Hi, we'd like a mobile cobot for our test labs: a six-axis collaborative arm on a round, wheeled, self-driving base. One robot could then serve a whole row of benches, where today each bench needs its own. We'd build about 10 a year. The arm has to carry 5 kg at 850 mm reach. The benches are 900 mm high. Every arm axis should turn at least 300° both ways so programs don't have to unwind, and nothing may fall if the power goes. Our tools have the ISO 9409-1-50-4-M6 face and take 24 V through an 8-pin M8 plug. We also want to take the arm off now and then and bolt it to our fixed stands, which have four M8 threads on a 132 mm circle and two 8 mm pins.

The base can be 650 mm across at most, and the whole robot 140 kg, because of the lift it travels in. It has to turn on the spot, drive at 0.8 m/s with the arm folded, and cope with 2 mm dips and 5 mm sills. With the arm stretched out any way it must stand steady, and nobody should have to put props down. It should run five hours on a charge, and one person should be able to swap the batteries.

It works indoors, but the arm gets dust and splashes, so IP54 for that. It needs to see all round and look at the bench in front, and people should be able to tell from any side that it's live. An operator always watches it, and needs a stop on the robot and one in the hand. Once it's stopped, we must be able to push it away.

## Design

**What the brief asks of arm and floor**

1. **Load cases.** The tool load is 5 x 9.81 = 49 N. With the wrist laid forward, wrist 3's axis is 425 + 392 + 100 = 917 mm from the shoulder, so the load makes 45 N m there. With the arm's own weight I estimate 112 N m, at the shoulder and nearly the same on the base. This one number sizes the shoulder, its brake and the castors' stance.

2. **Arm height.** With the arm straight on the deck (479 mm), the shoulder would be at 642 mm, well below the bench top. A riser lifts the arm plate to 745 mm and the shoulder to 907 mm, level with the bench. Its inside houses computer and arm controller.

**Standing still on two driven wheels**

3. **Drive layout.** Two coaxial wheels, 480 mm apart on the base's centre line, turn it within its own 590 mm circle. Four castors at (±160, ±170) mm complete it. If all six were rigid, a 2 mm dip could leave a tyre in the air. If the castors were sprung, the arm would rock the base. So the castors are rigid, and each wheel trails on its own sprung rocker, with 6.5 mm of travel up and 6.7 down.

4. **Sharing the weight.** Tyres need weight for grip, castors for stability. Each spring gives 2.22 N/mm x 54 mm = 120 N. Its lever makes that 120 x 165/95 = 208 N at the tyre, and the drive unit's weight brings it to about 249 N. The castors carry the rest.

5. **A heavy floor plate.** Folding legs are ruled out, so the weight goes low. The bottom plate is 15 mm steel, about 25 kg, and thick enough to be tapped for castors and springs. The castors pass through holes in it and hang from plates on spacers, which leaves 10 mm of ground clearance.

6. **Wheel drive.** Accelerating 130 kg at 2 m/s² takes 260 N, or 9.8 N m a wheel. The 200 W gearmotors give 11 N m rated and 30 peak. A 3205 double-row bearing carries the axle, so the gearbox doesn't carry the wheel.

**Six joints from two modules**

7. **Two sizes.** One size would mean fewer parts. But a large module's gear, bearing and motor weigh about 0.9 kg more than a small one's. Three in the wrist would add 2.7 x 9.81 x 0.82 = 22 N m at the shoulder, more than it can hold continuously. A small elbow fails too: the tool load alone makes 49 x 0.49 = 24 N m there.

| Axis | Needs | Has, rated / peak |
|---|---|---|
| Base | limited to 50 N m by floor grip | 115 / 150 N m |
| Shoulder | 112 N m | 115 / 150 N m |
| Elbow | 24 N m, plus forearm and wrist | 115 / 150 N m |
| Wrist 1 | 49 x 0.141 = 6.9 N m, plus wrist | 12 / 28 N m |
| Wrists 2, 3 | 4.9 N m with the load 100 mm off axis | 12 / 28 N m |

   The ratings are motor torque x 100 x efficiency: 1.54 x 100 x 0.75 = 115 and 0.2 x 100 x 0.6 = 12 N m. The gears bear 204 and 37 N m peak. Crossed-roller bearings take the tilting moment.

8. **Hollow axes.** Slip rings would allow endless turning, but nobody asks for it. Each joint has a stainless tube through its middle, with three loose cores that wind round each other over ±360°. Slim separate plugs pass the tube one after another.

9. **A brake that slips.** When power fails, a solenoid lets a pin drop between the teeth of a star on the motor shaft. A rigid star would stop the motor dead, and the moving arm would overload the gear. So it is squeezed between dry linings: 114 N x 2 x 0.35 x 16.3 mm = 1.3 N m, or 130 N m at a large joint, against the 112 needed. It is set no higher, because the gear's friction adds to the brake when the load drives a joint back: 1.8 N m would let 180 / 0.75 = 240 N m onto the gear, above its 204 peak. The wrists' brakes slip at 0.2 N m, as 0.3 would mean 50 against 37. With six teeth the joint can sag by up to 0.6° first. At the tool that is about 10 mm from the shoulder, and 5 more from the elbow. The star then slips while it catches the drop: with 112 N m on the shoulder, by 0.6 x 112 / (173 - 112) = 1.1° more, or 18 mm at the tool.

10. **Links.** Upper arm and forearm are 6061-T6 tubes, Ø85 and Ø75. At 150 N m the upper arm sees 6 MPa, so stiffness sets its size. Split V-clamps under rubber bands join the modules, with a pilot and a dowel at each seam. The foot has the stands' bolt pattern and one plug under it, so the arm comes off whole.

**Power, stopping and seeing**

11. **Energy.** Two 48 V, 25 Ah batteries hold 2400 Wh. Five hours at an assumed average of 400 W take 2000.

12. **Stop circuit.** A rear button and a hand-held transmitter open the same safety relay. The drives brake with their motors, and 0.5 s later two contactors drop and all brakes close. A hold-down button frees the wheel brakes for pushing. With flat batteries or the isolator off they would stay locked, so eight lithium cells behind the hatch feed this button too: 24 V x 1.5 Ah = 36 Wh, or about two hours at an assumed 16 W for both brakes. A diode in the button's usual feed keeps them from draining into the other 24 V units.

13. **Cameras and light.** Four depth cameras look out, one a side. The front one tilts 8° up towards the bench, the others 12° down. A lit band runs right round the base.

**Making, at ten robots a year**

- Joint housings and elbow: A356, sand-cast and aged to T6. Thirty large housings a year don't justify a die. Walls are 4 to 5.5 mm with blended corners, and the bearing, gear and motor seats share one axis for a single chucking.
- Links, foot, flanges, motor housings: turned aluminium. Motor shafts: 42CrMo4, with both journals and the gear's seat ground together.
- Bottom plate, shelf, deck, arm plate, castor plates: flat, laser-cut, then drilled and tapped where needed.
- Drum and deck cover: 2 mm 5052 sheet, spun, so both are round.
- Skirt, light band, caps, camera mounts, riser foot, collars and hood: printed PA12, which needs no tools. Eight equal skirt panels snap on.
- Posts: sawn 40 x 40 profile, tapped at both ends.
- Rockers: milled 6061-T6. Gaskets and bands: cut EPDM.
- Bought: gears, motors, bearings, brake linings, batteries, controllers, switchgear, cameras, force sensor, wheels and castors.

**Assembly and service**

1. Build each joint on the bench: output bearing, gear, motor unit, cable tube, then board. Set the brake's slip torque before the motor unit goes in.
2. Bolt blocks, posts, castors and drive units to the bottom plate.
3. Add shelf, switchgear and light band, then the deck with drum and riser posts already screwed to it from below. The two motor leads rise through the shelf to the wheel driver, with a bend that gives with the rockers.
4. Add deck cover with cameras, arm plate, computer, controller and panels.
5. Bolt on the foot and clamp the arm together outward, drawing each harness through as it grows. Close the caps last.
6. Slide in the batteries, then fit skirt and hatch. To swap a battery, take off one panel, unplug it and undo two screws.

**Check against the brief**

- 5 kg at 850 mm: not shown. By estimate the shoulder has only 3 N m to spare when it holds still with the wrist laid forward. A load centre 60 mm further out uses that up, so bulky tools must work closer in. Weigh the links and measure the motor's heat in this pose: it may need a stronger motor.
- Bench height: met, shoulder at 907 mm.
- Axis travel: met for base and wrists, ±360°. Missed for shoulder and elbow: their joints turn as far, but the upper arm meets the arm plate, and the folded wrist meets the shoulder. A question for the buyer: can the programs do with less on these two?
- Tool face, 24 V socket, stand pattern: met, with four M6 on 50 mm, an 8-pin M8 and four M8 on 132. The foot's two pin holes lie on that circle too, 45° from the bolts: the buyer must confirm that the stands match. The arm controller stays in the riser, so each stand needs its own, with a socket under the foot.
- Nothing falls: met for an arm at rest, but for a sag of up to 0.6 + 1.1 = 1.7° at the shoulder. The tool loses its 24 V too, so a gripper must hold without power. When the load drives a joint back, the brakes put up to 130 / 0.75 = 173 and 20 / 0.6 = 33 N m on the gears, against peaks of 204 and 37, which their supplier must still clear. With brakes set this low a moving arm sinks further before it stops, so a test must also set the shoulder's top speed. At full reach the catch can also lift the castors, as 173 N m is above their 115, until the rockers can be locked.
- Base width: met, 590 mm.
- Mass: met on estimate. My budget is 110 kg, a count of the pieces nearer 125, of 140 allowed. Locks, scanners, tool camera and ballast must fit in the rest. Weigh the first one.
- Steady at full reach: missed, as there is no margin as drawn. At 125 kg plus load the castors carry 777 N. If they trail inward by their 12 mm, the far pair starts to lift at 777 x 0.148 = 115 N m with the arm out sideways. With the arm out diagonally one castor unloads sooner, but the other three hold the base. At 110 kg they would lift at 93, short of the 112 needed. With free rockers, the robot must weigh at least 123 kg, or get ballast. All this is for an arm at rest, without its sideways offset, which adds 2 to 3 N m and so calls for about 2 kg more. Starts and stops add to the 112 N m, so software must soften them at full reach. Each rocker needs a spring-closed lock that opens only for driving, with the arm folded. The drive wheels then prop the base too, and it tips only at 130 x 9.81 x 0.158 = 201 N m. At 110 kg that is 178, barely above the 173 that a slipping shoulder brake can put on it, so test a power cut too. How the lock grips a rocker at any height of its wheel, and where it fits, is still to be worked out.
- Skidding: a backward pull eases a braked tyre's load from 249 to 197 N. At a friction of 0.6 the two hold at least 2 x 118 N x 0.24 m = 57 N m against the arm's swing, so software holds the base axis to 50. Braking from forward travel must stay under 236 / 130 = 1.8 m/s². A power cut in a swing at 180°/s and full reach can skid the base by 20° or more, so a test must set a speed cap for that axis at long reach.
- Turning on the spot, 0.8 m/s: met, the wheels give 1 m/s. How hard it may start and brake before a castor lifts is still to be worked out.
- Dips and sills: to be tested. The drive wheels' travel covers them, but the castors are rigid, so with one over a dip the base stands on three and can rock, by 917 x 2 / 233 = 8 mm at full reach, which the rocker locks must stop. Backing over a sill needs some speed, so the robot must turn and take sills forward.
- Five hours: met with new batteries on the 400 W assumption. Worn to 80% they hold 1920 Wh, too little, so measure the draw and set when to replace them.
- Battery swap: met, 11 kg each.
- IP54: gaskets and lip seals are in place at the joints, to be tested. Under the foot and on both faces of the force sensor the model has none yet, and each needs one.
- View all round: one camera a side, overlap to be tested. The front one is turned 10° aside, 100° from one neighbour, so they must see that wide or be more than four.
- View of the bench: missed in part. The front camera sits about 530 mm up, so it sees the bench's edge but not its top. That takes a camera on the tool that sends by radio, as the arm's one bus pair can't carry its pictures. Its mount and supply are still to be worked out: every 100 g there takes 0.9 of the 3 N m that the shoulder has to spare.
- Live signal, both stops: met. The hand-held transmitter is bought together with its receiver.
- Pushing: met with the arm folded, with flat batteries or the isolator off too, as long as the release button's own cells are good. Pressing it with the isolator off tests them, once a month, and after a long push they are changed. With the arm out, it needs the rocker locks first.
- Working beside people: not shown. Speeds that keep a blow by the arm within ISO/TS 15066 must be worked out and measured.
- There is no scanner or bumper, so the robot depends on its operator. As the batteries fill front and rear, two opposite corners over the castors must take safety laser scanners that stop the wheels in time: braking takes at least 0.8² / (2 x 1.8) = 0.18 m, plus the reaction. Their mounts, and a slot for their view through the skirt panels, are still to be worked out.

The model that follows has no rocker locks, scanners or camera on the tool yet. These, the missing seals, the open sums above and the speed caps for base and shoulder hold up its release, and so do the gear supplier's clearance and the buyer's answers on shoulder, elbow and stand pins.

design.py (build123d, millimetres) builds the pieces and their assembly, and ends with product, the parts list, where each made piece names the folder of its shop programs. Its other words: bodies: what moves as one, the first standing still; joins: how the copies of a body hold; joints: a tree, each at 0 in the pose drawn; stops: copies that meet at the end of a range; couples: gears, screws, belts and cables; rolls: how it runs on the floor; springs: their two ends; cables: drawn only; order: each copy with the way it comes from, and how far; show: about six seconds of the product at work; along: threaded on before the wire is fixed; carries: the load of its use; yearly: how many are made in a year; spec: the ratings, loads, sizes and flows of such a product; drives: what moves each axis; tools: tool points with their payload. Part 1 of 4:

FILE: design.py
"""Mobile manipulator: a six-axis collaborative arm (5 kg, 850 mm) on a round two-wheel base."""
import math
from collections import namedtuple
from types import SimpleNamespace as Sizes

from build123d import *


# ---------------------------------------------------------------- arm
SHOULDER_HEIGHT, SHOULDER_OFFSET, UPPER_ARM, ELBOW_OFFSET = 162.5, 137.8, 425, 131
FOREARM, WRIST_1, WRIST_2, WRIST_3 = 392.2, 126.7, 99.7, 99.6
POSE = (-28.6, 21.1, -109.7, 26.4, 140.7, 49.7)  # J1 to J6
RIM_ANGLE, CROWN_ANGLE, CAP_TAPER, CAP_WALL, BLEND, CORE_R = 23, 9, 1.5, 2, 8, 2.5
CAP_PADS = ((20, 24, 0.6), (7, 38, 1.2))  # half width, top and rise of pad and rib on the tall side of a wrist's cap
LIP_ANGLE = 15  # flanks of the V-clamps
GASKET, GASKET_GAP = 1, 0.8
FIT, GLUE, PRESS, SEAT, SQUEEZE = 0.02, 0.03, 0.01, 0.005, 0.2  # on the radius; SEAT: a ball bearing in M7 and on k5, or a gear's pilot, fine-turned to H6 and h5; SQUEEZE: rubber
CLIPS = {16: Sizes(r=7.6, t=1, width=2.2, lug=3.7, eye=1.7), 24: Sizes(r=11.45, t=1.2, width=3, lug=4.4, eye=2), 25: Sizes(r=11.95, t=1.2, width=3, lug=4.4, eye=2)}  # DIN 471, by shaft

# A joint's z runs from its output to its cap, its x along the side port. All that lies inside
# Gears, to the catalogue's faces: a full-length cup of size 25 (spline 85 with 16 holes on PCD 75, pilot 67, boss 40 on PCD 30) and a short cup of size 17 (60 on PCD 54, boss 27.2 on PCD 19.5)
LARGE = Sizes(
    r=58, port_r=57, wall=5, seam=-70.5, port=67.3, rim=32, crown=63, edge=13, bead=4,
    half=6.5, neck=45.5, lip=48, lip_t=2.2, pilot=40, pilot_h=3.5, passage=37.5, dowel=4, dowel_r=42.8, dowel_l=8,
    band=1.5, clamp_half=5.8, clamp_screw=4, clamp_x=52.3, clamp_seat=5, clamp_l=16,
    seal_r=50.5, seal=(-63, -58), cross_r=42.5, cross_split=31, cross=(-63.5, -48.5),
    count=8, screw=4, cross_circle=38, cross_l=20, spline_count=16, spline_screw=4, spline_circle=37.5, spline_l=20,
    hub_screw=6, hub_circle=15, hub_l=30, hub_floor=-65.5, hub_r=28, spigot=10,
    web_bore=33.5, spline_r=42.5, spline=(-24.5, -14.5), floor=-11, cup_r=31.2, boss_r=20, boss=(-48.5, -45.5),
    plate_r=48.5, plate=(-14, -9), flange=-5, motor_r=36.5, stator_r=34, air=21.25, stack=(-3.5, 22.5), winding=2.5, back=(24, 32),
    bore=8.5, nose=-26.5, nose_r=10.5, journal=12.5, race=14.4, bearing_r=18.5, bearing_w=7, front=-12, rotor_seat=15, clip=CLIPS[24],
    collar=33.5, collar_press=0.025, star_t=1.5, star_r=25, root_r=19, nut=(39, 42.5), pitch=0.75, strip=0.6, preload=1, pin=3, pin_r=27, pin_head=9, cover_r=32.5,
    tube_r=7.5, tube_bore=6.5, tube_bearing=(10.5, 4), stub_r=11.5, liner=1, inner_ring=13.5, outer_ring=(15, 20), code_r=17.5,
    pillar=3, pillar_r=29, board=46, board_r=44, board_flat=36, board_hole=7, lead_r=28.5, peg=2.5, plug_t=4.5, phase=2.4,
    socket=(11, 15, 10), plug=(4.2, 6), entry=7.5, port_mouth=30, tube_mouth=16, drop=45, core=2.4, solenoid=(12, 10.5),
    cap_screw=3, cap_circle=52.7, cap_boss=3.2, cap_screws=((45, 20), (315, 20), (135, 40), (225, 40)), cap_grip=10)
SMALL = Sizes(
    r=37.5, port_r=36.9, wall=4, seam=-47.7, port=52, rim=21, crown=52, edge=9, bead=3,
    half=3.3, neck=29, lip=30.5, lip_t=1.1, pilot=24.5, pilot_h=2.5, passage=22, dowel=2.5, dowel_r=26.8, dowel_l=8,
    band=1, clamp_half=2.9, clamp_screw=2.5, clamp_x=33.6, clamp_seat=3.5, clamp_l=10,
    seal_r=35.5, seal=(-44, -41), cross_r=35, cross_split=22.5, cross=(-40, -28),
    count=8, screw=3, cross_circle=28.5, cross_l=16, spline_count=8, spline_screw=3, spline_circle=27, spline_l=20,
    hub_screw=4, hub_circle=9.75, hub_l=25, hub_floor=-41.5, hub_r=19, spigot=5.5,
    web_bore=23.5, spline_r=30, spline=(-17, -12), floor=-7.5, cup_r=21.6, boss_r=13.6, boss=(-24.5, -22.5),
    plate_r=30, plate=(-12, -9), flange=-6, motor_r=24, stator_r=22, air=13.75, stack=(-2.5, 11.5), winding=3, back=(16.5, 23),
    bore=5.75, nose=-18, nose_r=6.5, journal=8.5, race=9.95, bearing_r=13, bearing_w=5, front=-9.5, rotor_seat=10.5, clip=CLIPS[16],
    collar=24.5, collar_press=0.02, star_t=1, star_r=17, root_r=13, nut=(29.5, 33.5), pitch=0.75, strip=0.35, preload=0.67, pin=2.5, pin_r=18.8, pin_head=7, cover_r=22.8,
    tube_r=4.5, tube_bore=3.5, tube_bearing=(7, 4.5), stub_r=7.5, liner=0.5, inner_ring=10.5, outer_ring=(12, 15), code_r=13.75,
    pillar=2.5, pillar_r=19.5, board=37, board_r=29.5, board_flat=24.5, board_hole=4.5, lead_r=19.3, peg=1.5, plug_t=3, phase=1.3,
    socket=(7, 10, 8), plug=(2.6, 4), entry=6, port_mouth=19, tube_mouth=11.5, drop=29, core=1.5, solenoid=(9, 9),
    cap_screw=2.5, cap_circle=33.8, cap_boss=2.7, cap_screws=((60, 20), (300, 20), (180, 40)), cap_grip=9)
MOTOR_SCREW = Sizes(d=3, length=16, circle=45.5, count=4)  # of the large joints; in the small ones the spline's screws hold the motor too
SPLINE_PILOT, NOSE_SEAL, DISC_T, PEG_L, LOCATOR = 3, 3, 1, 2, 3
STUB = Sizes(length=8, screw=3, screw_l=4, angle=22.5, flat=0.3, flat_l=4)  # of the output flange; it holds the cable tube
CLUTCH = Sizes(lining=0.8, ring=1, flat=0.6, play=0.15, travel=0.6, nose=0.7, screw=2, screw_l=4, wall=1.2)  # of the brake star
LEAD_WINDOW = Sizes(length=16, width=5, rise=2)  # in the motor housing; rise: its middle over the stator's stack
PLUG_OUT, FUSE_OUT, BARB = 3, 9, 0.3
COIL_WATTS = 6  # of a brake solenoid, while it pulls in
LONG_PORT = WRIST_1 + SMALL.seam  # the neck of wrist 2
STAR_TEETH, PIN_LIFT, PIN_THREAD, PIN_NECK, SHAFT_FLAT, BOARD_T, PHASE_PITCH, MOTOR_PLUG = 6, 0.6, 2.5, 2.1, 0.6, 1.6, 4.5, 6
PILLAR_START, SOLENOID_ANGLE, TUBE_SOCKET_ANGLE, LEAD_ANGLE = 60, 100, 260, 210

FOOT_R, FOOT_FLANGE, FOOT_CONE, FOOT_ROOM = 74.5, 24, 79, 50
FOOT_CIRCLE, FOOT_PIN, FOOT_TURN, POCKET_R, POCKET_ANGLE = 66, 8, 6, 8, 52  # four M8 and two pins on 132
FOOT_HEIGHT = SHOULDER_HEIGHT + LARGE.seam
UPPER_TUBE = Sizes(r=42.5, bore=37.5, length=UPPER_ARM - 2 * LARGE.port, flare=27)
ELBOW = Sizes(seam=ELBOW_OFFSET + LARGE.seam, port=66.5, bend=58, r=57.5, wall=5.5)
FORE_TUBE = Sizes(r=37.5, bore=33.5, seat=35, lap=20, flare=20, pin=(11, 6), length=FOREARM - ELBOW.port - SMALL.port - SMALL.half)
TOOL = Sizes(r=31.5, plate=12, circle=25, recess=15.75, recess_h=7.5, recess_blend=1.5, pin=6,  # ISO 9409-1-50-4-M6
             front=15, blend=3, web=(28, 33), sensor_r=30, screws_r=20, boss=10, socket_z=38, flat=35, seam=WRIST_3 + SMALL.seam)

# ---------------------------------------------------------------- base
BOTTOM = Sizes(r=282, z=10, top=25)
SKIRT = Sizes(r=295, wall=4, low=16, knee=41, top=233, count=8, gap=3)
CATCH = Sizes(angle=20, circle=264, hole=4.8, width=12, t=2.5, bump=1.2, play=0.3)  # of the skirt panels
SHELF = Sizes(r=286, z=224, top=229, window=(200, 70), vent=(165, 220, 110))
BAND = Sizes(r=278, wall=3, foot_r=290, knee=262, top=312, inner_r=254, circle=266, window=(264, 306), hexagon=14, step=4.08, columns=9, rise=17)
DRUM = Sizes(r=268.5, t=2, hole=245, flare=(326, 341), circle=255, screws=8)
HATCH = Sizes(window=(353, 449), window_angle=42, cutter=100, cut=20, z=(347, 455), angle=58, screw_angle=55, screw_z=(367, 435), nut_hole=5.4)
DECK = Sizes(r=269, z=459, top=479, hole=50, window=(195, 80, 190), slot=(122, 160, 36))
COVER = Sizes(t=2, rim=491, flat_r=168, top=523, hole=148, spacer=113)
RISER = Sizes(half=150, corner=33, panel_t=3, panel_half=116.5, low=526, top=725, foot=157, foot_top=532, corner_t=14,
              collar=156, collar_z=696, collar_end=113, flange=176, flange_t=4, screw_z=706, screw_x=30, sleeve=14, corner_x=13, lift=7, notch=(24, 14), nut_hole=10.5)
PLATE = Sizes(half=185, corner=31.5, top=745)
ARM_SOCKET = Sizes(thread=20, length=14, flange=(26, 3), barrel=16, top=15, plug=(22, 27), outlet=(21, 16))  # in the arm plate, under the foot
FOOT_LOOP = ((0, 0, 60), (30, 0, 60), (30, 30, 54), (-30, 30, 42), (-30, -34, 30))  # spare length, to lift the arm by 150 and unplug it
HOOD = Sizes(lip=4.5, height=25, top=113, wall=3, opening=75.5, notch=(62, 28), screw=(158, 60), sink=3.5)
POST = Sizes(size=40, slot=8, lip=4.3, chamber=20, depth=12, core=6.8, frame=(115, 65), riser=(80, 80), thread=22)  # 40 series, slot 8
ANGLE = Sizes(leg=40, t=6, width=30, hole=25)
SIDE_CAMERA = Sizes(size=(24, 100, 29), at=(223, 528), tilt=12, pan=0, lens_z=0, mount=24, toe=68, plate=1.5, bezel=2.5)
FRONT_CAMERA = Sizes(size=(24, 100, 32), at=(217, 530), tilt=-8, pan=10, lens_z=5, mount=20, plate=1, bezel=2, plinth=(208, 50, 507))
LENS_PITCH, CAMERA_SCREW, MOUNT_SCREW, CAMERA_LEAD, LEAD_HOLE, MOUNT_PLUG = 38, 22.5, 36, 13, 14, 6.5
# Running gear and electrics
# Four rigid castors, set nearly square, keep the base level and bear the arm's moment. Each wheel trails on a sprung rocker of its own, and follows the floor up and down.
WHEEL = Sizes(r=75, x=240, width=40, web=(228, 236), circle=24, bore=15, hole=(54, 130))
BEARING = Sizes(bore=12.5, race=16.5, r=26, width=20.6)  # 3205
ROCKER = Sizes(x=(187, 217), pivot=(-95, 42), swing=4, heel=-111, tail=100, tail_top=52, hub=38, spring_y=70, sleeve_hole=17, circle=35)
RETAINER = Sizes(size=66, t=2, bore=45, circle=38, nip=0.1)  # nip: how far the bearing stands proud of its rocker
PIVOT = Sizes(d=16, length=50, thread=12, thread_l=18, head=(24, 11), bush=(18, 12), oversize=0.04, flange=0.9)  # ISO 7379; bushes ISO 3547, which come oversize for a seat in H7
BLOCK = Sizes(x=(146, 186), half=25, top=60, screws=16)
SPRING = Sizes(outer=30, wire=2.8, coils=14, free=129, top=127, head=133, stop_r=11.5)
CASTOR = Sizes(at=(160, 170), r=30, width=22, trail=12, height=84, head=21, plate_t=8, hole=44, spacers=((56, -20), (-20, 56), (-42, -42)))
MOTOR_END, MOTOR_OUTLET, MOTOR_LEAD_TOP = 42, (57, -26, 94), 145
BATTERY = Sizes(width=150, y=(40, 262), top=218, screw_x=25, foot=15, foot_t=(3, 5), foot_half=35, plug=(24, 215, 160), grip=(100, 165, 30))
KEEPER = Sizes(half=37, t=8, rebate=14, gap=3.5)
UNITS = Sizes(driver=((160, 128), (60, 70, 35)), switch=((-160, 128), (60, 70, 28)))
# Computer and arm controller lie in the riser as in a rack, ears on its front posts and sockets toward its front panel
RACK = Sizes(ear=92, t=2, screws=12, computer=(552, (116, 160, 50)), controller=(613, (116, 200, 90)))
FAN = Sizes(at=(65, 650), size=60, t=25, holes=50, slot=5, slots=((-20, 34), (-10, 50), (0, 56), (10, 50), (20, 34)))
RAIL = Sizes(half=150, z=385, width=35, height=7.5, unit=42)  # top-hat rail EN 60715, on the rear posts behind the hatch
RAIL_UNITS = Sizes(converter=(-100, 36, 115), relay=(-70, 22.5, 110), contactor_b=(-40, 36, 70), precharge=(-12, 18, 70),
                   contactor_a=(16, 36, 70), fuse=(44, 18, 65), fuses=(90, 72, 70), receiver=(138, 22.5, 90), cells=(-130, 22.5, 110))
PANEL_UNITS = Sizes(stop=(0, 650), isolator=(22, 565), charge=(-22, 565), reset=(66, 565), release=(-66, 565), service=(44, 600), antenna=(-44, 600))
PANEL_HOLE, PANEL_DEPTH = 22.5, 45
PITCH = {2: 0.4, 2.5: 0.45, 3: 0.5, 4: 0.7, 5: 0.8, 6: 1, 8: 1.25, 12: 1.75, 20: 1.5}  # coarse, but for the M20 of the arm's socket
CLEAR = {2.5: 2.9, 3: 3.4, 4: 4.5, 5: 5.5, 6: 6.6, 8: 9}
HEAD = {2.5: 4.5, 3: 5.5, 4: 7, 5: 8.5, 6: 10, 8: 13}
PILOT_HOLE = 3.3  # for thread-forming screws of 4.2

UP, DOWN, RIGHT, LEFT, BACK, FRONT = (0, 0, 1), (0, 0, -1), (1, 0, 0), (-1, 0, 0), (0, 1, 0), (0, -1, 0)
ON, UNDER = (Align.CENTER, Align.CENTER, Align.MIN), (Align.CENTER, Align.CENTER, Align.MAX)
ALONG_X = Plane((0, 0, 0), x_dir=BACK, z_dir=DOWN)  # sketches as (radius, x)
Holes = namedtuple("Holes", "at along d depth kind through sink", defaults=("drill", False, 0))  # kind: drill, flat, tap or ream


# ---------------------------------------------------------------- helpers
def sin(angle):
    return math.sin(math.radians(angle))


def cos(angle):
    return math.cos(math.radians(angle))


def tan(angle):
    return math.tan(math.radians(angle))


def polar(r, angle, z=0):
    return r * cos(angle), r * sin(angle), z


def circle_of(r, count, z=0, start=0):
    return [polar(r, start + 360 * k / count, z) for k in range(count)]


def corners(x, y, z=0):
    return [(x, y, z), (-x, y, z), (-x, -y, z), (x, -y, z)]


def shape(points, plane=Plane.XZ):
    """A closed outline. A third number rounds that corner, or chamfers it if it is negative."""
    with BuildSketch() as sketch:
        Polygon(*[p[:2] for p in points], align=None)
        for x, y, size in (p for p in points if len(p) > 2):
            corner = sketch.vertices().sort_by_distance((x, y, 0))[0]
            fillet(corner, size) if size > 0 else chamfer(corner, -size)
    face = sketch.face()
    return plane * (face if face.normal_at().Z > 0 else -face)


def section(outer, inner, plane=Plane.XZ):
    """The half section of a turned piece; both lines are (radius, z) with z rising."""
    return shape(outer + inner[::-1], plane)


def ring(inner, outer, low, high, edge=0):
    return section([(outer, low, -edge), (outer, high, -edge)] if edge else [(outer, low), (outer, high)],
                   [(inner, low, -edge), (inner, high, -edge)] if edge and inner else [(inner, low), (inner, high)])


def octagon(half, corner, z):
    return shape([(x, y, -corner) for x, y, _ in corners(half, half)], Plane.XY.offset(z))


def block(xs, ys, zs, mode=Mode.ADD):
    with Locations((sum(xs) / 2, sum(ys) / 2, sum(zs) / 2)):
        Box(abs(xs[1] - xs[0]), abs(ys[1] - ys[0]), abs(zs[1] - zs[0]), mode=mode)


def rod(points, along, d, length, mode=Mode.ADD):
    with Locations(*[Plane(p, z_dir=along) for p in points]):
        Cylinder(d / 2, length, align=ON, mode=mode)


def drill(*patterns):
    """Cuts hole patterns; threads are plain, and a blind one has its core drilled two pitches deeper."""
    for h in patterns:
        rod(h.at, h.along, h.d, h.depth, Mode.SUBTRACT)
        if h.kind == "tap" and not h.through:
            rod(h.at, h.along, h.d - PITCH[h.d], h.depth + 2 * PITCH[h.d], Mode.SUBTRACT)
        if h.sink:
            with Locations(*[Plane(p, z_dir=h.along) for p in h.at]):
                Cone(h.sink / 2, 0, h.sink / 2, align=ON, mode=Mode.SUBTRACT)


def turned(lines, *patterns):
    with BuildPart() as piece:
        revolve(section(*lines), Axis.Z)
        drill(*patterns)
    return piece.part


def slope(z, angle):
    """A plane through z on the axis that rises toward the port."""
    return Plane((0, 0, z), x_dir=(cos(angle), 0, sin(angle)), z_dir=(-sin(angle), 0, cos(angle)))


# ---------------------------------------------------------------- seams between joints and links
def lip_root(j):
    return j.lip_t + (j.lip - j.neck) * tan(LIP_ANGLE)


def lip(j, z, way):
    """The V-lip and neck of a seam at z, for a piece that lies toward way."""
    return [(j.lip, z, -0.3), (j.lip, z + way * j.lip_t), (j.neck, z + way * lip_root(j)), (j.neck, z + way * j.half)][::way]


def pilot(j, z, way):
    return [(j.pilot - FIT, z - way * j.pilot_h, -0.5), (j.pilot - FIT, z)][::way]


def dowel_hole(j, z, way, tight):
    return Holes([(j.dowel_r, 0, z)], (0, 0, way), j.dowel + (-2 * PRESS if tight else 0.04), j.dowel_l / 2 + 1, "ream")


def clamp_lines(j):
    bore, groove, outside = j.neck + 0.4, j.lip + 0.3, j.r - j.band
    flank = [j.lip_t + (j.lip - r) * tan(LIP_ANGLE) for r in (bore, groove)]
    return ([(outside, -j.clamp_half, -0.3), (outside, j.clamp_half, -0.3)],
            [(bore, -j.clamp_half), (bore, -flank[0]), (groove, -flank[1]), (groove, flank[1]), (bore, flank[0]), (bore, j.clamp_half)])


CLAMP_SLIT = 1


def clamp_holes(j):
    reach = math.sqrt((j.r - j.band) ** 2 - (j.clamp_x - j.clamp_screw) ** 2)
    return [Holes([(j.clamp_x + out, j.clamp_seat + reach, 0) for out in (0, 2.5)], FRONT, HEAD[j.clamp_screw] + 0.3, reach, "flat"),
            Holes([(j.clamp_x, CLAMP_SLIT / 2, 0)], BACK, CLEAR[j.clamp_screw], j.clamp_seat, through=True),
            Holes([(-j.clamp_x, CLAMP_SLIT / 2, 0)], BACK, j.clamp_screw, j.clamp_l - j.clamp_seat + 2 * PITCH[j.clamp_screw], "tap")]


def clamp(j):
    with BuildPart() as piece:
        revolve(section(*clamp_lines(j)), Axis.Z)
        split(bisect_by=Plane((0, CLAMP_SLIT / 2, 0), z_dir=BACK))
        drill(*clamp_holes(j))
    return piece.part


def band_width(j):
    return 2 * j.half - 0.6


def band(j):
    with BuildPart() as piece:
        revolve(ring(j.r - j.band - SQUEEZE, j.r, -band_width(j) / 2, band_width(j) / 2), Axis.Z)
    return piece.part


# ---------------------------------------------------------------- joint housing and cap
def rim_z(j, x=0):
    return j.rim - GASKET_GAP / cos(RIM_ANGLE) + x * tan(RIM_ANGLE)


def cap_points(j):
    return [polar(j.cap_circle, angle)[:2] for angle, _ in j.cap_screws]


def cap_seat(j, angle, length):
    x, y, _ = polar(j.cap_circle, angle)
    return x, y, round(rim_z(j, x)) + length - j.cap_grip


def tee(j, port, past):
    """Barrel and side port with their blend, running on past all three ends."""
    with BuildPart() as piece:
        Cylinder(j.r, 2 * (j.r + past), rotation=(0, 0, 180))
        Cylinder(j.port_r, port + past, align=ON, rotation=(0, 90, 0))
        fillet([e for e in piece.edges() if e.geom_type not in (GeomType.LINE, GeomType.CIRCLE)], BLEND)
    return piece.part


def housing_room(j, port, past):
    """The cored room, with the bosses of the cap screws standing in it"""
    flange = port - j.half - j.wall
    with BuildPart() as room:
        rod([(0, 0, 0)], RIGHT, 2 * j.passage, port + past)
        rod([(0, 0, j.floor)], DOWN, 2 * (j.plate_r + j.wall - 0.5), j.r, Mode.SUBTRACT)
        with BuildPart():
            revolve(shape([(0, 0), (j.port_r - j.wall, 0), (j.port_r - j.wall, flange, CORE_R), (0, flange)], ALONG_X), Axis.X)
            block((-1, j.r + 2 if port > j.port else flange + 1), (-j.r, j.r), (-j.r, j.floor), Mode.SUBTRACT)
        revolve(shape([(0, j.floor), (j.wall - j.r, j.floor, CORE_R), (j.wall - j.r, j.r + past), (0, j.r + past)]), Axis.Z)
        for x, y in cap_points(j):
            rod([(x, y, max(rim_z(j, x) - j.cap_grip - 7, j.floor - 1))], UP, 2 * j.cap_boss, 2 * j.r + past, Mode.SUBTRACT)
    return room.part


def housing_bore(j):
    """Seats of seal, crossed-roller bearing, circular spline and motor. The large spline centres by its pilot in the web, the small one by its rim."""
    ledge, seat = j.seal[1] + 1, j.plate_r + SEAT
    front = [(j.neck + 1, j.seal[1]), (j.neck + 1, ledge), (j.cross_r, ledge, -0.3)] if j is LARGE else [(j.cross_r, j.seal[1], -0.3)]
    rear = [(j.spline_r + 0.2, j.spline[0]), (j.spline_r + 0.2, j.plate[0]), (seat, j.plate[0])] if j is LARGE else [(seat, j.spline[0])]
    return ([(j.seal_r, j.seam + j.half, -0.5), (j.seal_r, j.seal[1])] + front
            + [(j.cross_r, j.cross[1]), (j.web_bore, j.cross[1], -0.5), (j.web_bore, j.spline[0], -0.5)] + rear + [(seat, j.floor + 1)])


def port_lines(j, port):
    """The turned end of a port, along its own axis."""
    return ([(j.r + 12, port - j.half)] + lip(j, port, -1),
            [(j.passage - 1, port - j.pilot_h - 0.5), (j.pilot, port - j.pilot_h - 0.5), (j.pilot, port, -0.5)])


def cut_port(j, port, plane, axis):
    outer, inner = port_lines(j, port)
    far = port + 2 * j.r
    revolve(shape(outer + inner[::-1] + [(0, inner[0][1]), (0, far), (outer[0][0], far)], plane), axis, mode=Mode.SUBTRACT)


def motor_screws(z):
    return circle_of(MOTOR_SCREW.circle, MOTOR_SCREW.count, z, 180 / LARGE.count)


def spline_points(j, z):
    return circle_of(j.spline_circle, j.spline_count, z, 180 / j.spline_count)


def housing_holes(j, port):
    web, spot = j.spline[0] - j.cross[1], j.cap_screw + 1
    seats = [(x, y, round(rim_z(j, x - spot / 2) - 0.4, 1)) for x, y in cap_points(j)]
    bearing, spline = (lambda z: circle_of(j.cross_circle, j.count, z)), (lambda z: spline_points(j, z))
    if j is LARGE:
        in_web = [Holes(bearing(j.cross[1]), UP, j.screw, web / 2, "tap"), Holes(spline(j.cross[1]), UP, CLEAR[j.spline_screw], web / 2),
                  Holes(spline(j.cross[1] + web / 2), UP, j.spline_screw, web / 2, "tap", True)]
    else:
        in_web = [Holes(bearing(j.cross[1]), UP, j.screw, web - 2.5, "tap"), Holes(spline(j.cross[1]), UP, j.spline_screw, web, "tap", True)]
    return Sizes(web=in_web, motor=[Holes(motor_screws(j.plate[0]), DOWN, MOTOR_SCREW.d, 8, "tap")] * (j is LARGE),
                 cap=[Holes([(x, y, z + 5) for x, y, z in seats], DOWN, spot, 5, "flat"), Holes(seats, DOWN, j.cap_screw, j.cap_grip + 0.5, "tap")],
                 port=[Holes([(port, 0, -j.dowel_r)], LEFT, j.dowel + 0.04, j.dowel_l / 2 + 1, "ream")])


def housing(j, port):
    end, holes = j.seam + j.half, housing_holes(j, port)
    with BuildPart() as piece:
        add(tee(j, port, 30))
        add(housing_room(j, port, 31), mode=Mode.SUBTRACT)
        split(bisect_by=slope(rim_z(j), RIM_ANGLE), keep=Keep.BOTTOM)
        revolve(shape(housing_bore(j) + [(0, j.floor + 1), (0, end - 40), (2 * j.r, end - 40), (2 * j.r, end)]), Axis.Z, mode=Mode.SUBTRACT)
        cut_port(j, port, ALONG_X, Axis.X)
        drill(*holes.web, *holes.motor, *holes.cap, *holes.port)
    return piece.part


def cap_dome(j, wall):
    with BuildPart() as dome:
        Cone(j.r - wall, j.r - wall - 2 * j.r * tan(CAP_TAPER), 2 * j.r, align=ON)
        split(bisect_by=slope(j.crown - wall, CROWN_ANGLE), keep=Keep.BOTTOM)
        fillet(dome.faces().filter_by(GeomType.PLANE).sort_by(Axis.Z)[-1].edges(), j.edge - wall)
    return dome.part


def cap(j):
    notch = HEAD[j.cap_screw] + 0.8
    with BuildPart() as piece:
        Cylinder(j.r + j.bead / 2, 2 * j.r, align=ON)  # bead
        split(bisect_by=slope(j.rim + j.bead, RIM_ANGLE), keep=Keep.BOTTOM)
        add(cap_dome(j, 0))
        for half, top, rise in CAP_PADS * (j is SMALL):
            with BuildPart():
                revolve(shape([(j.r - 2, 0), (j.r + rise, 0), (j.r + rise - top * tan(CAP_TAPER), top), (j.r - 2, top + 1)]), Axis.Z)
                block((-2 * j.r, 0), (-half, half), (0, j.crown), Mode.INTERSECT)
        with BuildPart(mode=Mode.SUBTRACT):
            add(cap_dome(j, CAP_WALL))
            with BuildSketch():
                for angle, _ in j.cap_screws:
                    with Locations(Rot(0, 0, angle) * Pos(j.cap_circle + 5, 0)):
                        SlotCenterToCenter(10, notch + 2.4)
            extrude(amount=2 * j.r, mode=Mode.SUBTRACT)
        split(bisect_by=slope(j.rim, RIM_ANGLE), keep=Keep.TOP)
        for angle, length in j.cap_screws:
            seat = cap_seat(j, angle, length)
            with BuildSketch(Plane.XY.offset(seat[2])):
                with Locations(Rot(0, 0, angle) * Pos(j.cap_circle + 5, 0)):
                    SlotCenterToCenter(10, notch)
            extrude(amount=j.r, mode=Mode.SUBTRACT)
            drill(Holes([seat], DOWN, CLEAR[j.cap_screw], length))
    return piece.part


def gasket(j):
    stretch = 1 / cos(RIM_ANGLE)
    ears = [(x * stretch, y) for x, y in cap_points(j)]
    with BuildPart() as piece:
        with BuildSketch():
            Ellipse((j.r - 0.3) * stretch, j.r - 0.3)
            with BuildSketch(mode=Mode.SUBTRACT):
                Ellipse((j.r - j.wall) * stretch, j.r - j.wall)
                with Locations(*ears):
                    Circle(j.cap_screw / 2 + 2, mode=Mode.SUBTRACT)
            with Locations(*ears):
                Circle(j.cap_screw / 2 + 0.6, mode=Mode.SUBTRACT)
        extrude(amount=GASKET)
    return piece.part


# ---------------------------------------------------------------- inside a joint
def stub_end(j):
    return j.seam - j.pilot_h - STUB.length


def tube_foot(j):
    return stub_end(j) + 1


def tube_screw_z(j):
    return stub_end(j) + STUB.length / 2


def output_flange_lines(j):
    """Its recess centres on the inner ring of the crossed-roller bearing; the large one's rim reaches over the outer ring to the lip seal."""
    top, face = j.seal[1] + 0.5, j.cross[0] - 0.5
    rim = [(j.cross_r + 0.5, face), (j.cross_r + 0.5, top)] if j is LARGE else []
    return ([(j.stub_r, stub_end(j), -0.5), (j.stub_r, j.seam - j.pilot_h)] + pilot(j, j.seam, 1) + lip(j, j.seam, 1)[:-1] + [(j.neck, top, -0.5)],
            [(j.tube_bore, stub_end(j), -0.5), (j.tube_bore, tube_foot(j)), (j.tube_r, tube_foot(j)), (j.tube_r, j.hub_floor, -0.4),
             (j.hub_r + FIT, j.hub_floor), (j.hub_r + FIT, face, -0.3)] + rim)


def output_flange_holes(j):
    low = j.seam - j.pilot_h
    return [Holes(circle_of(j.hub_circle, j.count, low), UP, j.hub_screw, j.hub_floor - low, "tap", True), dowel_hole(j, j.seam, 1, True),
            Holes([polar(j.stub_r, STUB.angle, tube_screw_z(j))], polar(-1, STUB.angle), STUB.screw, j.stub_r - j.tube_bore, "tap", True)]


def cable_tube_lines(j, stock=0):
    """Its outside is ground."""
    top, r = j.nut[1] + DISC_T, j.tube_r - SEAT + stock
    return ([(r, tube_foot(j), -0.4 - stock), (r, j.nut[1], -0.2), (j.tube_r - 0.5, j.nut[1]), (j.tube_r - 0.5, top)],
            [(j.tube_bore, tube_foot(j)), (j.tube_bore, top, -0.2)])


def cable_tube(j):
    """It runs in a ball bearing right under its code disc. A set screw on the flat holds and clocks it; with that loose, tube and disc draw out to the rear and free the motor."""
    z = tube_screw_z(j)
    with BuildPart() as piece:
        revolve(section(*cable_tube_lines(j)), Axis.Z)
        block((j.tube_r - STUB.flat, j.tube_r), (-j.tube_r, j.tube_r), (z - STUB.flat_l / 2, z + STUB.flat_l / 2), Mode.SUBTRACT)
    return piece.part


def bearing_plate_lines(j):
    (low, high), relief, top, spigot = j.plate, j.spline[1] + 1.2, j.front + j.bearing_w, j.stator_r + GLUE - FIT
    return ([(j.plate_r, low, -0.5), (j.plate_r, high, -0.3), (spigot, high), (spigot, high + 2, -0.4),
             (j.bearing_r + 3, high + 2), (j.bearing_r + 3, top, -0.3)],
            [(j.cup_r + 1.5, low), (j.cup_r + 1.5, relief), (j.bearing_r - 1.5, relief), (j.bearing_r - 1.5, j.front), (j.bearing_r - SEAT, j.front), (j.bearing_r - SEAT, top, -0.4)])


def spline_holes(j, low, high):
    return Holes(spline_points(j, high), DOWN, CLEAR[j.spline_screw], high - low, through=True)


def flange_holes(j, low, high):
    return Holes(motor_screws(high), DOWN, CLEAR[MOTOR_SCREW.d], high - low, through=True) if j is LARGE else spline_holes(j, low, high)


def bearing_plate_holes(j):
    """The large plate has pockets for the heads of the spline's screws."""
    heads = Holes(spline_points(j, j.plate[0]), UP, HEAD[j.spline_screw] + 1, j.spline_screw, "flat")
    return [flange_holes(j, *j.plate)] + [heads] * (j is LARGE)


def motor_housing_lines(j):
    seat = j.back[0] + j.bearing_w + 0.1
    return ([(j.plate_r, j.plate[1], -0.5), (j.plate_r, j.flange, -0.3), (j.motor_r, j.flange), (j.motor_r, j.back[1], -0.5)],
            [(j.stator_r + GLUE, j.plate[1], -0.5), (j.stator_r + GLUE, j.stack[1]), (j.stator_r - 1, j.stack[1]), (j.stator_r - 1, j.back[0]),
             (j.bearing_r - SEAT, j.back[0], -0.4), (j.bearing_r - SEAT, seat), (j.bearing_r - 1.5, seat), (j.bearing_r - 1.5, j.back[1])])


def phase_points(j, z):
    return [tuple((Rot(0, 0, LEAD_ANGLE) * Pos(j.lead_r, way * PHASE_PITCH, z)).position) for way in (-1, 0, 1)]


def motor_housing_holes(j):
    wall = j.back[1] - j.back[0]
    return [flange_holes(j, j.plate[1], j.flange), Holes(phase_points(j, j.back[1])[::2], DOWN, j.peg, PEG_L + 0.5),
            Holes([polar(j.pin_r, SOLENOID_ANGLE, j.back[1])], DOWN, j.pin + 0.3, wall, through=True), Holes(pillar_points(j, j.back[1]), DOWN, j.pillar, wall, "tap", True)]


def winding_room(j):
    """Radii and top of the recess in the large lid, round its bearing."""
    return j.bearing_r + 3, j.stator_r - 1, j.stack[1] + j.winding + 1


def motor_housing(j):
    """The phases leave by the window in its wall, and loop round outside it to their plug."""
    w = LEAD_WINDOW
    with BuildPart() as piece:
        revolve(section(*motor_housing_lines(j)), Axis.Z)
        if j is LARGE:
            inner, outer, top = winding_room(j)
            revolve(ring(inner, outer, j.back[0], top), Axis.Z, mode=Mode.SUBTRACT)
        with BuildSketch(Plane(polar(j.lead_r - 1, LEAD_ANGLE, j.stack[1] + w.rise), x_dir=polar(1, LEAD_ANGLE + 90), z_dir=polar(1, LEAD_ANGLE))):
            SlotOverall(w.length, w.width)
        extrude(amount=j.motor_r, mode=Mode.SUBTRACT)
        drill(*motor_housing_holes(j))
    return piece.part


def pillar_points(j, z):
    return circle_of(j.pillar_r, 3, z, PILLAR_START)


def cam_face(j):
    return j.spline[0] + 1


def cam_seat(j):
    return j.journal - 0.5 + PRESS


def shaft_end(j):
    return j.nut[1] - 0.3


def nut_nose(j):
    return j.nut[0] - CLUTCH.nose


def thread_start(j):
    return nut_nose(j) - CLUTCH.travel - j.pitch


def tube_bearing_z(j):
    return shaft_end(j) - j.tube_bearing[1]


def clip_groove(clip, face, r):
    """For a retaining ring that lies under this face, in a shaft of radius r."""
    low = face - clip.t - 0.1
    return [(r, low), (clip.r, low), (clip.r, face), (r, face)]


def motor_shaft_lines(j, stock=0):
    """Both journals and the wave generator's seat are turned with stock, and ground together. The nose holds the inner lip seal, the rear end the cable tube's bearing."""
    top, seat, journal, front, nest, floor = shaft_end(j), cam_seat(j) + stock, j.journal + SEAT + stock, j.front + j.bearing_w, j.tube_bearing[0] - SEAT, tube_bearing_z(j)
    return ([(seat, j.nose, -0.3), *clip_groove(j.clip, cam_face(j), seat), (seat, j.front - 0.3), (journal, j.front + 0.3), (journal, front), (j.race, front), (j.race, front + 1),
             (j.rotor_seat - GLUE, front + 1, -0.3), (j.rotor_seat - GLUE, j.stack[1]), (j.rotor_seat + 1.5, j.stack[1]), (j.rotor_seat + 1.5, j.back[0] - 0.5),
             (j.race, j.back[0] - 0.5), (j.race, j.back[0]), (journal, j.back[0]), (journal, thread_start(j) - 0.5), (j.journal, thread_start(j)), (j.journal, top, -0.4)],
            [(j.nose_r, j.nose, -0.3), (j.nose_r, j.nose + NOSE_SEAL), (j.bore, j.nose + NOSE_SEAL), (j.bore, floor - 0.5), (nest - 0.7, floor - 0.5), (nest - 0.7, floor), (nest, floor), (nest, top, -0.3)])


def flat_x(j):
    return j.journal - 0.5 - SHAFT_FLAT


def motor_shaft(j):
    """The wave generator is pressed on against the front bearing, driven by the flat and kept by a retaining ring."""
    with BuildPart() as piece:
        revolve(section(*motor_shaft_lines(j)), Axis.Z)
        block((flat_x(j) - FIT, j.journal), (-j.journal, j.journal), (j.nose, j.spline[1] + 0.5), Mode.SUBTRACT)
    return piece.part


def circlip(clip, face):
    gap, lug, low = 12, 20, face - clip.t
    with BuildPart() as piece:
        revolve(ring(clip.r, clip.r + clip.width, low, face), Axis.Z, 360 - gap)
        for start in (0, 360 - gap - lug):
            revolve(Rot(0, 0, start) * ring(clip.r, clip.r + clip.lug, low, face), Axis.Z, lug)
            drill(Holes([polar(clip.r + clip.lug / 2 + 0.2, start + lug / 2, low)], UP, clip.eye, clip.t))
    return piece.part


# The brake's clutch runs dry. On the collar lie the star, with a lining bonded on each face, the pressure ring and the wave spring; the nut sets the slip torque, and its set screw locks it.
def star_z(j):
    return j.collar + CLUTCH.lining


def pressure_z(j):
    return star_z(j) + j.star_t + CLUTCH.lining


def brake_collar_lines(j):
    """Pressed on the shaft against the rear bearing, H7 on h6; this fit carries the brake's torque. Its sleeve stops short of the nut."""
    low, top, bore = j.back[0] + j.bearing_w, nut_nose(j) - CLUTCH.travel, j.journal + SEAT - j.collar_press
    return ([(j.race, low), (j.race, j.collar - 1), (j.root_r - 1, j.collar - 1), (j.root_r - 1, j.collar, -0.2), (j.race, j.collar), (j.race, top, -0.2)],
            [(bore, low, -0.3), (bore, top)])


def collar_flat(j):
    """Distance from the axis, and lower end."""
    return j.race - CLUTCH.flat, pressure_z(j) - CLUTCH.lining / 2


def brake_collar(j):
    """Its two flats drive the pressure ring."""
    x, low = collar_flat(j)
    with BuildPart() as piece:
        revolve(section(*brake_collar_lines(j)), Axis.Z)
        for way in (-1, 1):
            block((way * x, way * j.root_r), (-j.race, j.race), (low, j.nut[0]), Mode.SUBTRACT)
    return piece.part


def star_bore(j):
    return j.race + CLUTCH.play


def star_outline(j):
    with BuildSketch() as outline:
        Circle(j.root_r)
        with PolarLocations(j.root_r, STAR_TEETH):
            RectangleRounded(2 * (j.star_r - j.root_r) - 0.3, 1.5 * j.pin, 0.5)
    return outline.sketch


def brake_star(j):
    with BuildPart() as piece:
        extrude(star_outline(j), j.star_t)
        drill(Holes([(0, 0, 0)], UP, 2 * star_bore(j), j.star_t))
    return piece.part


def lining(j):
    return plain_ring(star_bore(j), j.root_r - 1, 0, CLUTCH.lining)


def pressure_outline(j):
    with BuildSketch() as outline:
        Circle(j.root_r - 1)
        with BuildSketch(mode=Mode.SUBTRACT):
            Circle(star_bore(j))
            Rectangle(2 * (collar_flat(j)[0] + CLUTCH.play), 2 * j.root_r, mode=Mode.INTERSECT)
    return outline.sketch


def pressure_ring(j):
    with BuildPart() as piece:
        extrude(pressure_outline(j), CLUTCH.ring)
    return piece.part


def brake_nut_lines(j):
    """Its nose centres the wave spring, and its spigot the motor's code disc."""
    (spigot, rim), top = j.outer_ring, j.nut[1] + DISC_T
    return ([(j.race, nut_nose(j), -0.2), (j.race, j.nut[0]), (rim, j.nut[0], -0.3), (rim, j.nut[1]), (spigot - GLUE, j.nut[1]), (spigot - GLUE, top, -0.2)],
            [(j.journal, nut_nose(j)), (j.journal, shaft_end(j)), (spigot - 1, shaft_end(j)), (spigot - 1, top)])


def nut_screw_z(j):
    return (j.nut[0] + shaft_end(j)) / 2


def brake_nut_holes(j):
    """Two for a pin spanner, and one for the set screw."""
    rim, z, thread = j.outer_ring[1], nut_screw_z(j), j.journal + CLUTCH.screw_l + 0.5
    return [*[Holes([polar(rim, angle, z)], polar(-1, angle), 1.5, 1.5) for angle in (0, 180)],
            Holes([(0, rim, z)], FRONT, CLUTCH.screw + 0.1, rim - thread), Holes([(0, thread, z)], FRONT, CLUTCH.screw, thread - j.journal + 0.5, "tap", True)]

def brake_cover(j):
    """Shuts the dust of linings, star and pin away from the code discs; its bore and the nut's rim make a gap seal. The board holds it down by three sleeves round the pillars."""
    lid, low, high, outside = j.back[1], j.nut[0] + 0.5, j.nut[1] - 0.5, j.cover_r + CLUTCH.wall
    floor, half = j.lead_r - j.plug_t / 2 - 0.3, 1.5 * PHASE_PITCH + 0.3
    with BuildPart() as piece:
        rod([(0, 0, lid)], UP, 2 * outside, high - lid)
        with BuildPart(mode=Mode.SUBTRACT):
            rod([(0, 0, lid)], UP, 2 * j.cover_r, low - lid)
            with Locations(Rot(0, 0, LEAD_ANGLE)):  # cheeks beside the motor plug
                block((floor, outside), (-half - CLUTCH.wall, half + CLUTCH.wall), (lid, low), Mode.SUBTRACT)
        rod(pillar_points(j, high), UP, 2 * j.pillar + 1.8, j.board - high)
        with Locations(Rot(0, 0, LEAD_ANGLE)):
            block((floor, outside), (-half, half), (lid, j.board), Mode.SUBTRACT)
        drill(Holes([(0, 0, low)], UP, 2 * j.outer_ring[1] + 1, high - low), Holes(brake_place(j, low), UP, 2 * PIN_NECK + 1, high - low),
              Holes(pillar_points(j, lid), UP, 2 * j.pillar, j.board - lid))
    return piece.part


def pin_stroke(j):
    return PIN_LIFT + j.star_t + 0.2


def brake_pin_lines(j):
    """Its tip runs in the lid of the motor housing, which takes the blow; its head drops between the star's teeth."""
    tip, low, top = j.back[1] - j.pin - 0.5, star_z(j) + j.star_t + PIN_LIFT, j.board - 1
    high = low + j.star_t + 0.5
    return ([(j.pin / 2, tip, -0.4), (j.pin / 2, low), (j.pin_head / 2, low, -0.2), (j.pin_head / 2, high, -0.2), (PIN_NECK, high), (PIN_NECK, top, -0.3)],
            [(0, tip), (0, top)])


def brake_pin_holes(j):
    return [Holes([(0, 0, j.board - 1)], DOWN, PIN_THREAD, 4.2, "tap")]


def socket_places(j):
    """The socket toward the port, and the one toward the cable tube; each has its mouth at its own origin, facing +x."""
    top = j.board + BOARD_T
    return [Pos(j.port_mouth, 0, top), Rot(0, 0, TUBE_SOCKET_ANGLE) * Pos(j.tube_mouth, 0, top) * Rot(0, 0, 180)]


def board_outline(j):
    with BuildSketch() as outline:
        Circle(j.board_r)
        with Locations((j.board_flat + j.board_r, 0)):
            Rectangle(2 * j.board_r, 2 * j.board_r, mode=Mode.SUBTRACT)
        Circle(j.board_hole, mode=Mode.SUBTRACT)
    return outline.sketch


def board_holes(j):
    return [Holes(pillar_points(j, 0), UP, j.pillar + 0.2, BOARD_T), Holes([polar(j.pin_r, SOLENOID_ANGLE)], UP, j.pin + 0.5, BOARD_T)]


def board_pins(j):
    """Plated holes for the two poles of each socket, and for the three phases of the motor."""
    length, width, _ = j.socket
    poles = [(place * Pos(-0.3 * length, way * width / 4, -j.board - BOARD_T)).position for place in socket_places(j) for way in (1, -1)]
    return Holes(poles, UP, 1.7 if j is LARGE else 1.1, BOARD_T), Holes(phase_points(j, 0), UP, 1.5, BOARD_T)


def drive_board(j):
    with BuildPart() as piece:
        extrude(board_outline(j), BOARD_T)
        drill(*board_holes(j), *board_pins(j))
    return piece.part


def cross_ring(j, outer):
    """The gear's crossed-roller output bearing; the rollers are drawn with the outer ring. The inner ring centres flange and cup, and clears the cable tube."""
    (low, high), middle, r = j.cross, sum(j.cross) / 2, j.cross_split + (0 if outer else -0.05)
    race = [(r, low), (r, middle - 3), (r - 3, middle), (r, middle + 3), (r, high)]
    if not outer:
        pad, top, bore = [(j.boss_r, high), (j.boss_r, j.boss[0])] * (j.boss[0] > high), j.boss[1] - 0.5, j.tube_r + 0.1
        return turned(([(j.hub_r, j.hub_floor, -0.3), (j.hub_r, low)] + race + pad + [(j.spigot - FIT, j.boss[0]), (j.spigot - FIT, top, -0.3)], [(bore, j.hub_floor, -0.4), (bore, top)]),
                      Holes(circle_of(j.hub_circle, j.count, j.hub_floor), UP, CLEAR[j.hub_screw], j.boss[0] - j.hub_floor))
    at = circle_of(j.cross_circle, j.count, low)
    return turned(([(j.cross_r, low, -0.6), (j.cross_r, high, -0.6)], race), Holes(at, UP, CLEAR[j.screw], high - low), Holes(at, UP, HEAD[j.screw] + 0.5, j.screw + 0.4))


def flexspline(j):
    (low, high), top, wall = j.boss, j.spline[1] + 0.3, 0.6
    return turned(([(j.boss_r, low), (j.boss_r, low + 1), (j.cup_r, low + 1), (j.cup_r, top)],
                   [(j.spigot, low, -0.3), (j.spigot, high), (j.boss_r, high), (j.boss_r, low + 1 + wall), (j.cup_r - wall, low + 1 + wall), (j.cup_r - wall, top)]),
                  Holes(circle_of(j.hub_circle, j.count, low), UP, CLEAR[j.hub_screw], high - low))


def circular_spline(j):
    (low, high), bore = j.spline, j.cup_r + 0.05
    spigot = [(j.web_bore - SEAT, low - SPLINE_PILOT, -0.4), (j.web_bore - SEAT, low)] * (j is LARGE)
    outer = spigot + [(j.spline_r, low, -0.6), (j.spline_r, high, -0.4)]
    return turned((outer, [(bore, outer[0][1]), (bore, high)]), spline_holes(j, low, high))


def wave_generator(j):
    low, high, r = cam_face(j), j.spline[1], j.cup_r - 0.65
    with BuildPart() as piece:
        revolve(section([(r, low, -0.4), (r, high), (j.race, high), (j.race, j.front)], [(j.journal - 0.5, low), (j.journal - 0.5, j.front, -0.4)]), Axis.Z)
        block((flat_x(j), j.journal), (-j.journal / 2, j.journal / 2), (low, high))
    return piece.part


def stator(j):
    (low, high), bore, coil = j.stack, j.air + 0.25, j.stator_r - 1.5
    inner = max(bore + 1, j.bearing_r + 3.5)
    return turned(([(coil, low - j.winding, 1), (coil, low), (j.stator_r, low), (j.stator_r, high, -0.4), (coil, high), (coil, high + j.winding, 1)],
                   [(inner, low - j.winding, 1), (inner, low), (bore, low), (bore, high), (inner, high), (inner, high + j.winding, 1)]))


def plain_ring(inner, outer, low, high, edge=0):
    with BuildPart() as piece:
        revolve(ring(inner, outer, low, high, edge), Axis.Z)
    return piece.part


def rotor(j):
    return plain_ring(j.rotor_seat, j.air - 0.25, *j.stack, 0.4)


def ball_ring(j, outer):
    return plain_ring(j.race + 0.05, j.bearing_r, 0, j.bearing_w, 0.3) if outer else plain_ring(j.journal, j.race, 0, j.bearing_w, 0.3)


def tube_ring(j, outer):
    (r, width), low = j.tube_bearing, tube_bearing_z(j)
    middle = (r + j.tube_r) / 2
    return plain_ring(*((middle + 0.05, r) if outer else (j.tube_r, middle)), low, low + width, 0.15)


def lip_seal(j):
    low, high = j.seal
    return turned(([(j.seal_r + SQUEEZE / 2, low), (j.seal_r + SQUEEZE / 2, high)],
                   [(j.neck + 0.6, low), (j.neck - SQUEEZE, high - 1.2), (j.neck - SQUEEZE, high - 0.6), (j.neck + 1.2, high - 0.6), (j.neck + 1.6, low + 1), (j.seal_r - 1.2, low + 1), (j.seal_r - 1.2, high)]))


def nose_seal(j):
    """It turns with the motor shaft and runs on the cable tube, so that the gear's grease stays off brake, code discs and board."""
    low, outside = j.nose, j.nose_r + SQUEEZE / 2
    return turned(([(outside, low, -0.3), (outside, low + NOSE_SEAL)],
                   [(j.tube_r + 0.6, low), (j.tube_r - SQUEEZE, low + 0.8), (j.tube_r - SQUEEZE, low + 1.2), (j.tube_r + 0.6, low + NOSE_SEAL)]))


def wave_spring(j):
    low, high, pitch = pressure_z(j) + CLUTCH.ring - 0.15, j.nut[0] + 0.15 - j.strip, (j.journal + j.root_r - 1) / 4
    waves = [(pitch * k + side, high if k % 2 else low) for k in range(-3, 4) for side in (-0.8, 0.8)]
    with BuildPart() as piece:
        extrude(shape(waves + [(x, z + j.strip) for x, z in waves[::-1]]), j.root_r, both=True)
        revolve(ring(star_bore(j), j.root_r - 1, j.collar, j.nut[1]), Axis.Z, mode=Mode.INTERSECT)
    return piece.part


def motor_ring(j):
    return plain_ring(*j.outer_ring, j.nut[1], j.nut[1] + DISC_T, 0.1)


def output_ring(j):
    return plain_ring(j.tube_r - 0.5 + GLUE, j.inner_ring, j.nut[1], j.nut[1] + DISC_T, 0.1)


def pillar(j):
    with BuildPart() as piece:
        with BuildSketch():
            RegularPolygon(j.pillar * 0.8, 6, major_radius=False, rotation=30)
        extrude(amount=j.board - j.back[1])
        rod([(0, 0, 0)], DOWN, j.pillar, 6)
        drill(Holes([(0, 0, j.board - j.back[1])], DOWN, j.pillar, 7))
    return piece.part


def solenoid(j):
    """Drawn under power, the brake off; without power its own spring drives the plunger out."""
    d, height = j.solenoid
    with BuildPart() as piece:
        rod([(0, 0, 0)], UP, d, height)
        drill(Holes([(0, 0, 0)], UP, j.pin + 0.1, 1), Holes([(0, 0, 1)], UP, j.pin + 2.1, height - 2))
    return piece.part


PLUNGER_THREAD = (-BOARD_T - 1, 3.5)  # where it starts, and its length


def plunger(j):
    (shoulder, length), low, top = PLUNGER_THREAD, 1 + pin_stroke(j), j.solenoid[1] - 1
    with BuildPart() as piece:
        rod([(0, 0, shoulder)], DOWN, PIN_THREAD, length)
        rod([(0, 0, shoulder)], UP, j.pin, low - shoulder)
        rod([(0, 0, low)], UP, j.pin + 2, top - low)
    return piece.part


def motor_socket(j):
    """A keyed socket, hanging under the board."""
    with BuildPart() as piece:
        Box(j.plug_t, 3 * PHASE_PITCH, MOTOR_PLUG, align=UNDER)
        chamfer(piece.edges().filter_by(Axis.Z).group_by(Axis.X)[-1].sort_by(Axis.Y)[0], 1)
    return piece.part


def cup_z(j):
    return j.board - MOTOR_PLUG - 1.4


def motor_plug(j):
    """It stands on two pegs in the lid of the motor housing, its solder cups facing outward; the board's socket closes on it. Its pins are left out"""
    with BuildPart() as piece:
        Box(j.plug_t, 3 * PHASE_PITCH, j.board - MOTOR_PLUG - j.back[1], align=ON)
        chamfer(piece.edges().filter_by(Axis.Z).group_by(Axis.X)[-1].sort_by(Axis.Y)[0], 1)
        rod([(0, way * PHASE_PITCH, 0) for way in (-1, 1)], DOWN, j.peg - 2 * GLUE, PEG_L)
        drill(Holes([(j.plug_t / 2, way * PHASE_PITCH, cup_z(j) - j.back[1]) for way in (-1, 0, 1)], LEFT, 0.8 * j.phase, j.plug_t / 2))
    return piece.part


def liner(j):
    return plain_ring(j.tube_bore - j.liner, j.tube_bore - GLUE, stub_end(j), j.nut[1] + DISC_T)


def socket_ways(j):
    """The mouths for minus, bus and plus."""
    return [(0, way * j.socket[1] / 3, j.entry) for way in (-1, 0, 1)]


def socket(j):
    """Three ways, each with a window for its plug's latch. Each way takes only its own plug; these keys are left out"""
    (length, width, height), (d, depth) = j.socket, j.plug
    with BuildPart() as piece:
        block((-length, 0), (-width / 2, width / 2), (0, height))
        drill(Holes(socket_ways(j), LEFT, d + 2 * FIT, depth))
        for _, y, z in socket_ways(j):
            block((-depth + 0.5, -depth / 2 + FIT), (y - 0.7, y + 0.7), (z, height), Mode.SUBTRACT)
    return piece.part


def plug(j, out=PLUG_OUT):
    """Crimped on one core, and so slim that it passes a liner beside the other two."""
    d, depth = j.plug
    with BuildPart() as piece:
        rod([(-depth, 0, 0)], RIGHT, d, depth + out)
        extrude(shape([(0.6 - depth, 0), (0.6 - depth, d / 2 - 0.1), (-depth / 2, d / 2 + BARB), (-depth / 2, 0)]), 0.5, both=True)
    return piece.part


def make_wrist_fuse():
    """The plus plug toward the wrist, under the elbow's cap; its fuse link lifts out of the cradle on top."""
    d = LARGE.plug[0]
    with BuildPart() as piece:
        add(plug(LARGE, FUSE_OUT))
        block((0.5, FUSE_OUT - 0.5), (-d / 2, d / 2), (0, d / 2 + 0.4))
        block((1.5, FUSE_OUT - 1.5), (-1.4, 1.4), (d / 2, d / 2 + 0.4), Mode.SUBTRACT)
    return piece.part


def make_large_housing(): return housing(LARGE, LARGE.port)
def make_small_housing(): return housing(SMALL, SMALL.port)
def make_long_housing(): return housing(SMALL, LONG_PORT)
def make_large_cap(): return cap(LARGE)
def make_small_cap(): return cap(SMALL)
def make_large_gasket(): return gasket(LARGE)
def make_small_gasket(): return gasket(SMALL)
def make_large_clamp(): return clamp(LARGE)
def make_small_clamp(): return clamp(SMALL)
def make_large_band(): return band(LARGE)
def make_small_band(): return band(SMALL)
def make_large_output_flange(): return turned(output_flange_lines(LARGE), *output_flange_holes(LARGE))
def make_small_output_flange(): return turned(output_flange_lines(SMALL), *output_flange_holes(SMALL))
def make_large_cable_tube(): return cable_tube(LARGE)
def make_small_cable_tube(): return cable_tube(SMALL)
def make_large_bearing_plate(): return turned(bearing_plate_lines(LARGE), *bearing_plate_holes(LARGE))
def make_small_bearing_plate(): return turned(bearing_plate_lines(SMALL), *bearing_plate_holes(SMALL))
def make_large_motor_housing(): return motor_housing(LARGE)
def make_small_motor_housing(): return motor_housing(SMALL)
def make_large_motor_shaft(): return motor_shaft(LARGE)
def make_small_motor_shaft(): return motor_shaft(SMALL)
def make_large_brake_collar(): return brake_collar(LARGE)
def make_small_brake_collar(): return brake_collar(SMALL)
def make_large_brake_star(): return brake_star(LARGE)
def make_small_brake_star(): return brake_star(SMALL)
def make_large_pressure_ring(): return pressure_ring(LARGE)
def make_small_pressure_ring(): return pressure_ring(SMALL)
def make_large_brake_nut(): return turned(brake_nut_lines(LARGE), *brake_nut_holes(LARGE))
def make_small_brake_nut(): return turned(brake_nut_lines(SMALL), *brake_nut_holes(SMALL))
def make_large_brake_pin(): return turned(brake_pin_lines(LARGE), *brake_pin_holes(LARGE))
def make_small_brake_pin(): return turned(brake_pin_lines(SMALL), *brake_pin_holes(SMALL))
def make_large_brake_cover(): return brake_cover(LARGE)
def make_small_brake_cover(): return brake_cover(SMALL)
def make_large_drive_board(): return drive_board(LARGE)
def make_small_drive_board(): return drive_board(SMALL)


# ---------------------------------------------------------------- foot, links and tool flange
def foot_lines():
    j = LARGE
    return ([(FOOT_R, 0, -0.5), (FOOT_R, FOOT_FLANGE), (j.r, FOOT_CONE, 20), (j.r, FOOT_HEIGHT - j.half, -0.3)] + lip(j, FOOT_HEIGHT, -1),
            [(FOOT_ROOM, 0, -1), (FOOT_ROOM, FOOT_CONE - 8), (j.pilot, FOOT_CONE + 2), (j.pilot, FOOT_HEIGHT, -0.5)])  # hollow


def foot_pocket():
    """One bolt pocket, on the x axis."""
    apex, reach = FOOT_CIRCLE + 0.5 - POCKET_R / sin(POCKET_ANGLE), FOOT_R + 8
    spread = (reach - apex) * tan(POCKET_ANGLE)
    return [(reach, spread), (apex, 0, POCKET_R), (reach, -spread)]


def foot_holes():
    bolts = circle_of(FOOT_CIRCLE, 4, FOOT_FLANGE, 45)
    return Sizes(top=[Holes(bolts, DOWN, 8.5, FOOT_FLANGE, through=True), Holes(bolts, DOWN, 14, 8, "flat"), dowel_hole(LARGE, FOOT_HEIGHT, -1, False)],
                 under=[Holes(circle_of(FOOT_CIRCLE, 2), UP, FOOT_PIN + 0.04, 10, "ream")])


def make_foot():
    with BuildPart() as piece:
        revolve(section(*foot_lines()), Axis.Z)
        for angle in range(45, 360, 90):
            extrude(shape(foot_pocket(), Plane.XY.rotated((0, 0, angle)).offset(FOOT_FLANGE)), FOOT_HEIGHT, mode=Mode.SUBTRACT)
        drill(*foot_holes().top, *foot_holes().under)
    return piece.part


def flared_end(tube, z, way):
    j = LARGE
    flare = [(j.r, z + way * j.half, -0.3), (j.r, z + way * (j.half + 3), 3), (tube.r, z + way * tube.flare, 16)]
    return (pilot(j, z, 1 if way > 0 else -1)[::way] + lip(j, z, way)[::way] + flare)[::way]


def upper_arm_lines():
    t, past = UPPER_TUBE, LARGE.pilot_h
    return flared_end(t, 0, 1) + flared_end(t, t.length, -1), [(t.bore, -past, -0.5), (t.bore, t.length + past, -0.5)]


def upper_arm_holes():
    return [dowel_hole(LARGE, 0, 1, True), dowel_hole(LARGE, UPPER_TUBE.length, -1, True)]


def make_upper_arm():
    return turned(upper_arm_lines(), *upper_arm_holes())


def forearm_lines():
    t = FORE_TUBE
    return (flared_end(t, 0, 1) + [(t.r, t.length, -0.3)],
            [(t.bore, -LARGE.pilot_h, -0.5), (t.bore, t.length - t.lap), (t.seat + GLUE, t.length - t.lap), (t.seat + GLUE, t.length, -0.5)])


def forearm_holes():
    """The cross pin clocks the end ring, and so wrist 1, to the elbow"""
    t = FORE_TUBE
    return [dowel_hole(LARGE, 0, 1, True), Holes([(0, -t.r, t.length - t.pin[0])], BACK, LOCATOR - 2 * PRESS, t.r - t.seat, "ream", True)]


def make_forearm():
    return turned(forearm_lines(), *forearm_holes())
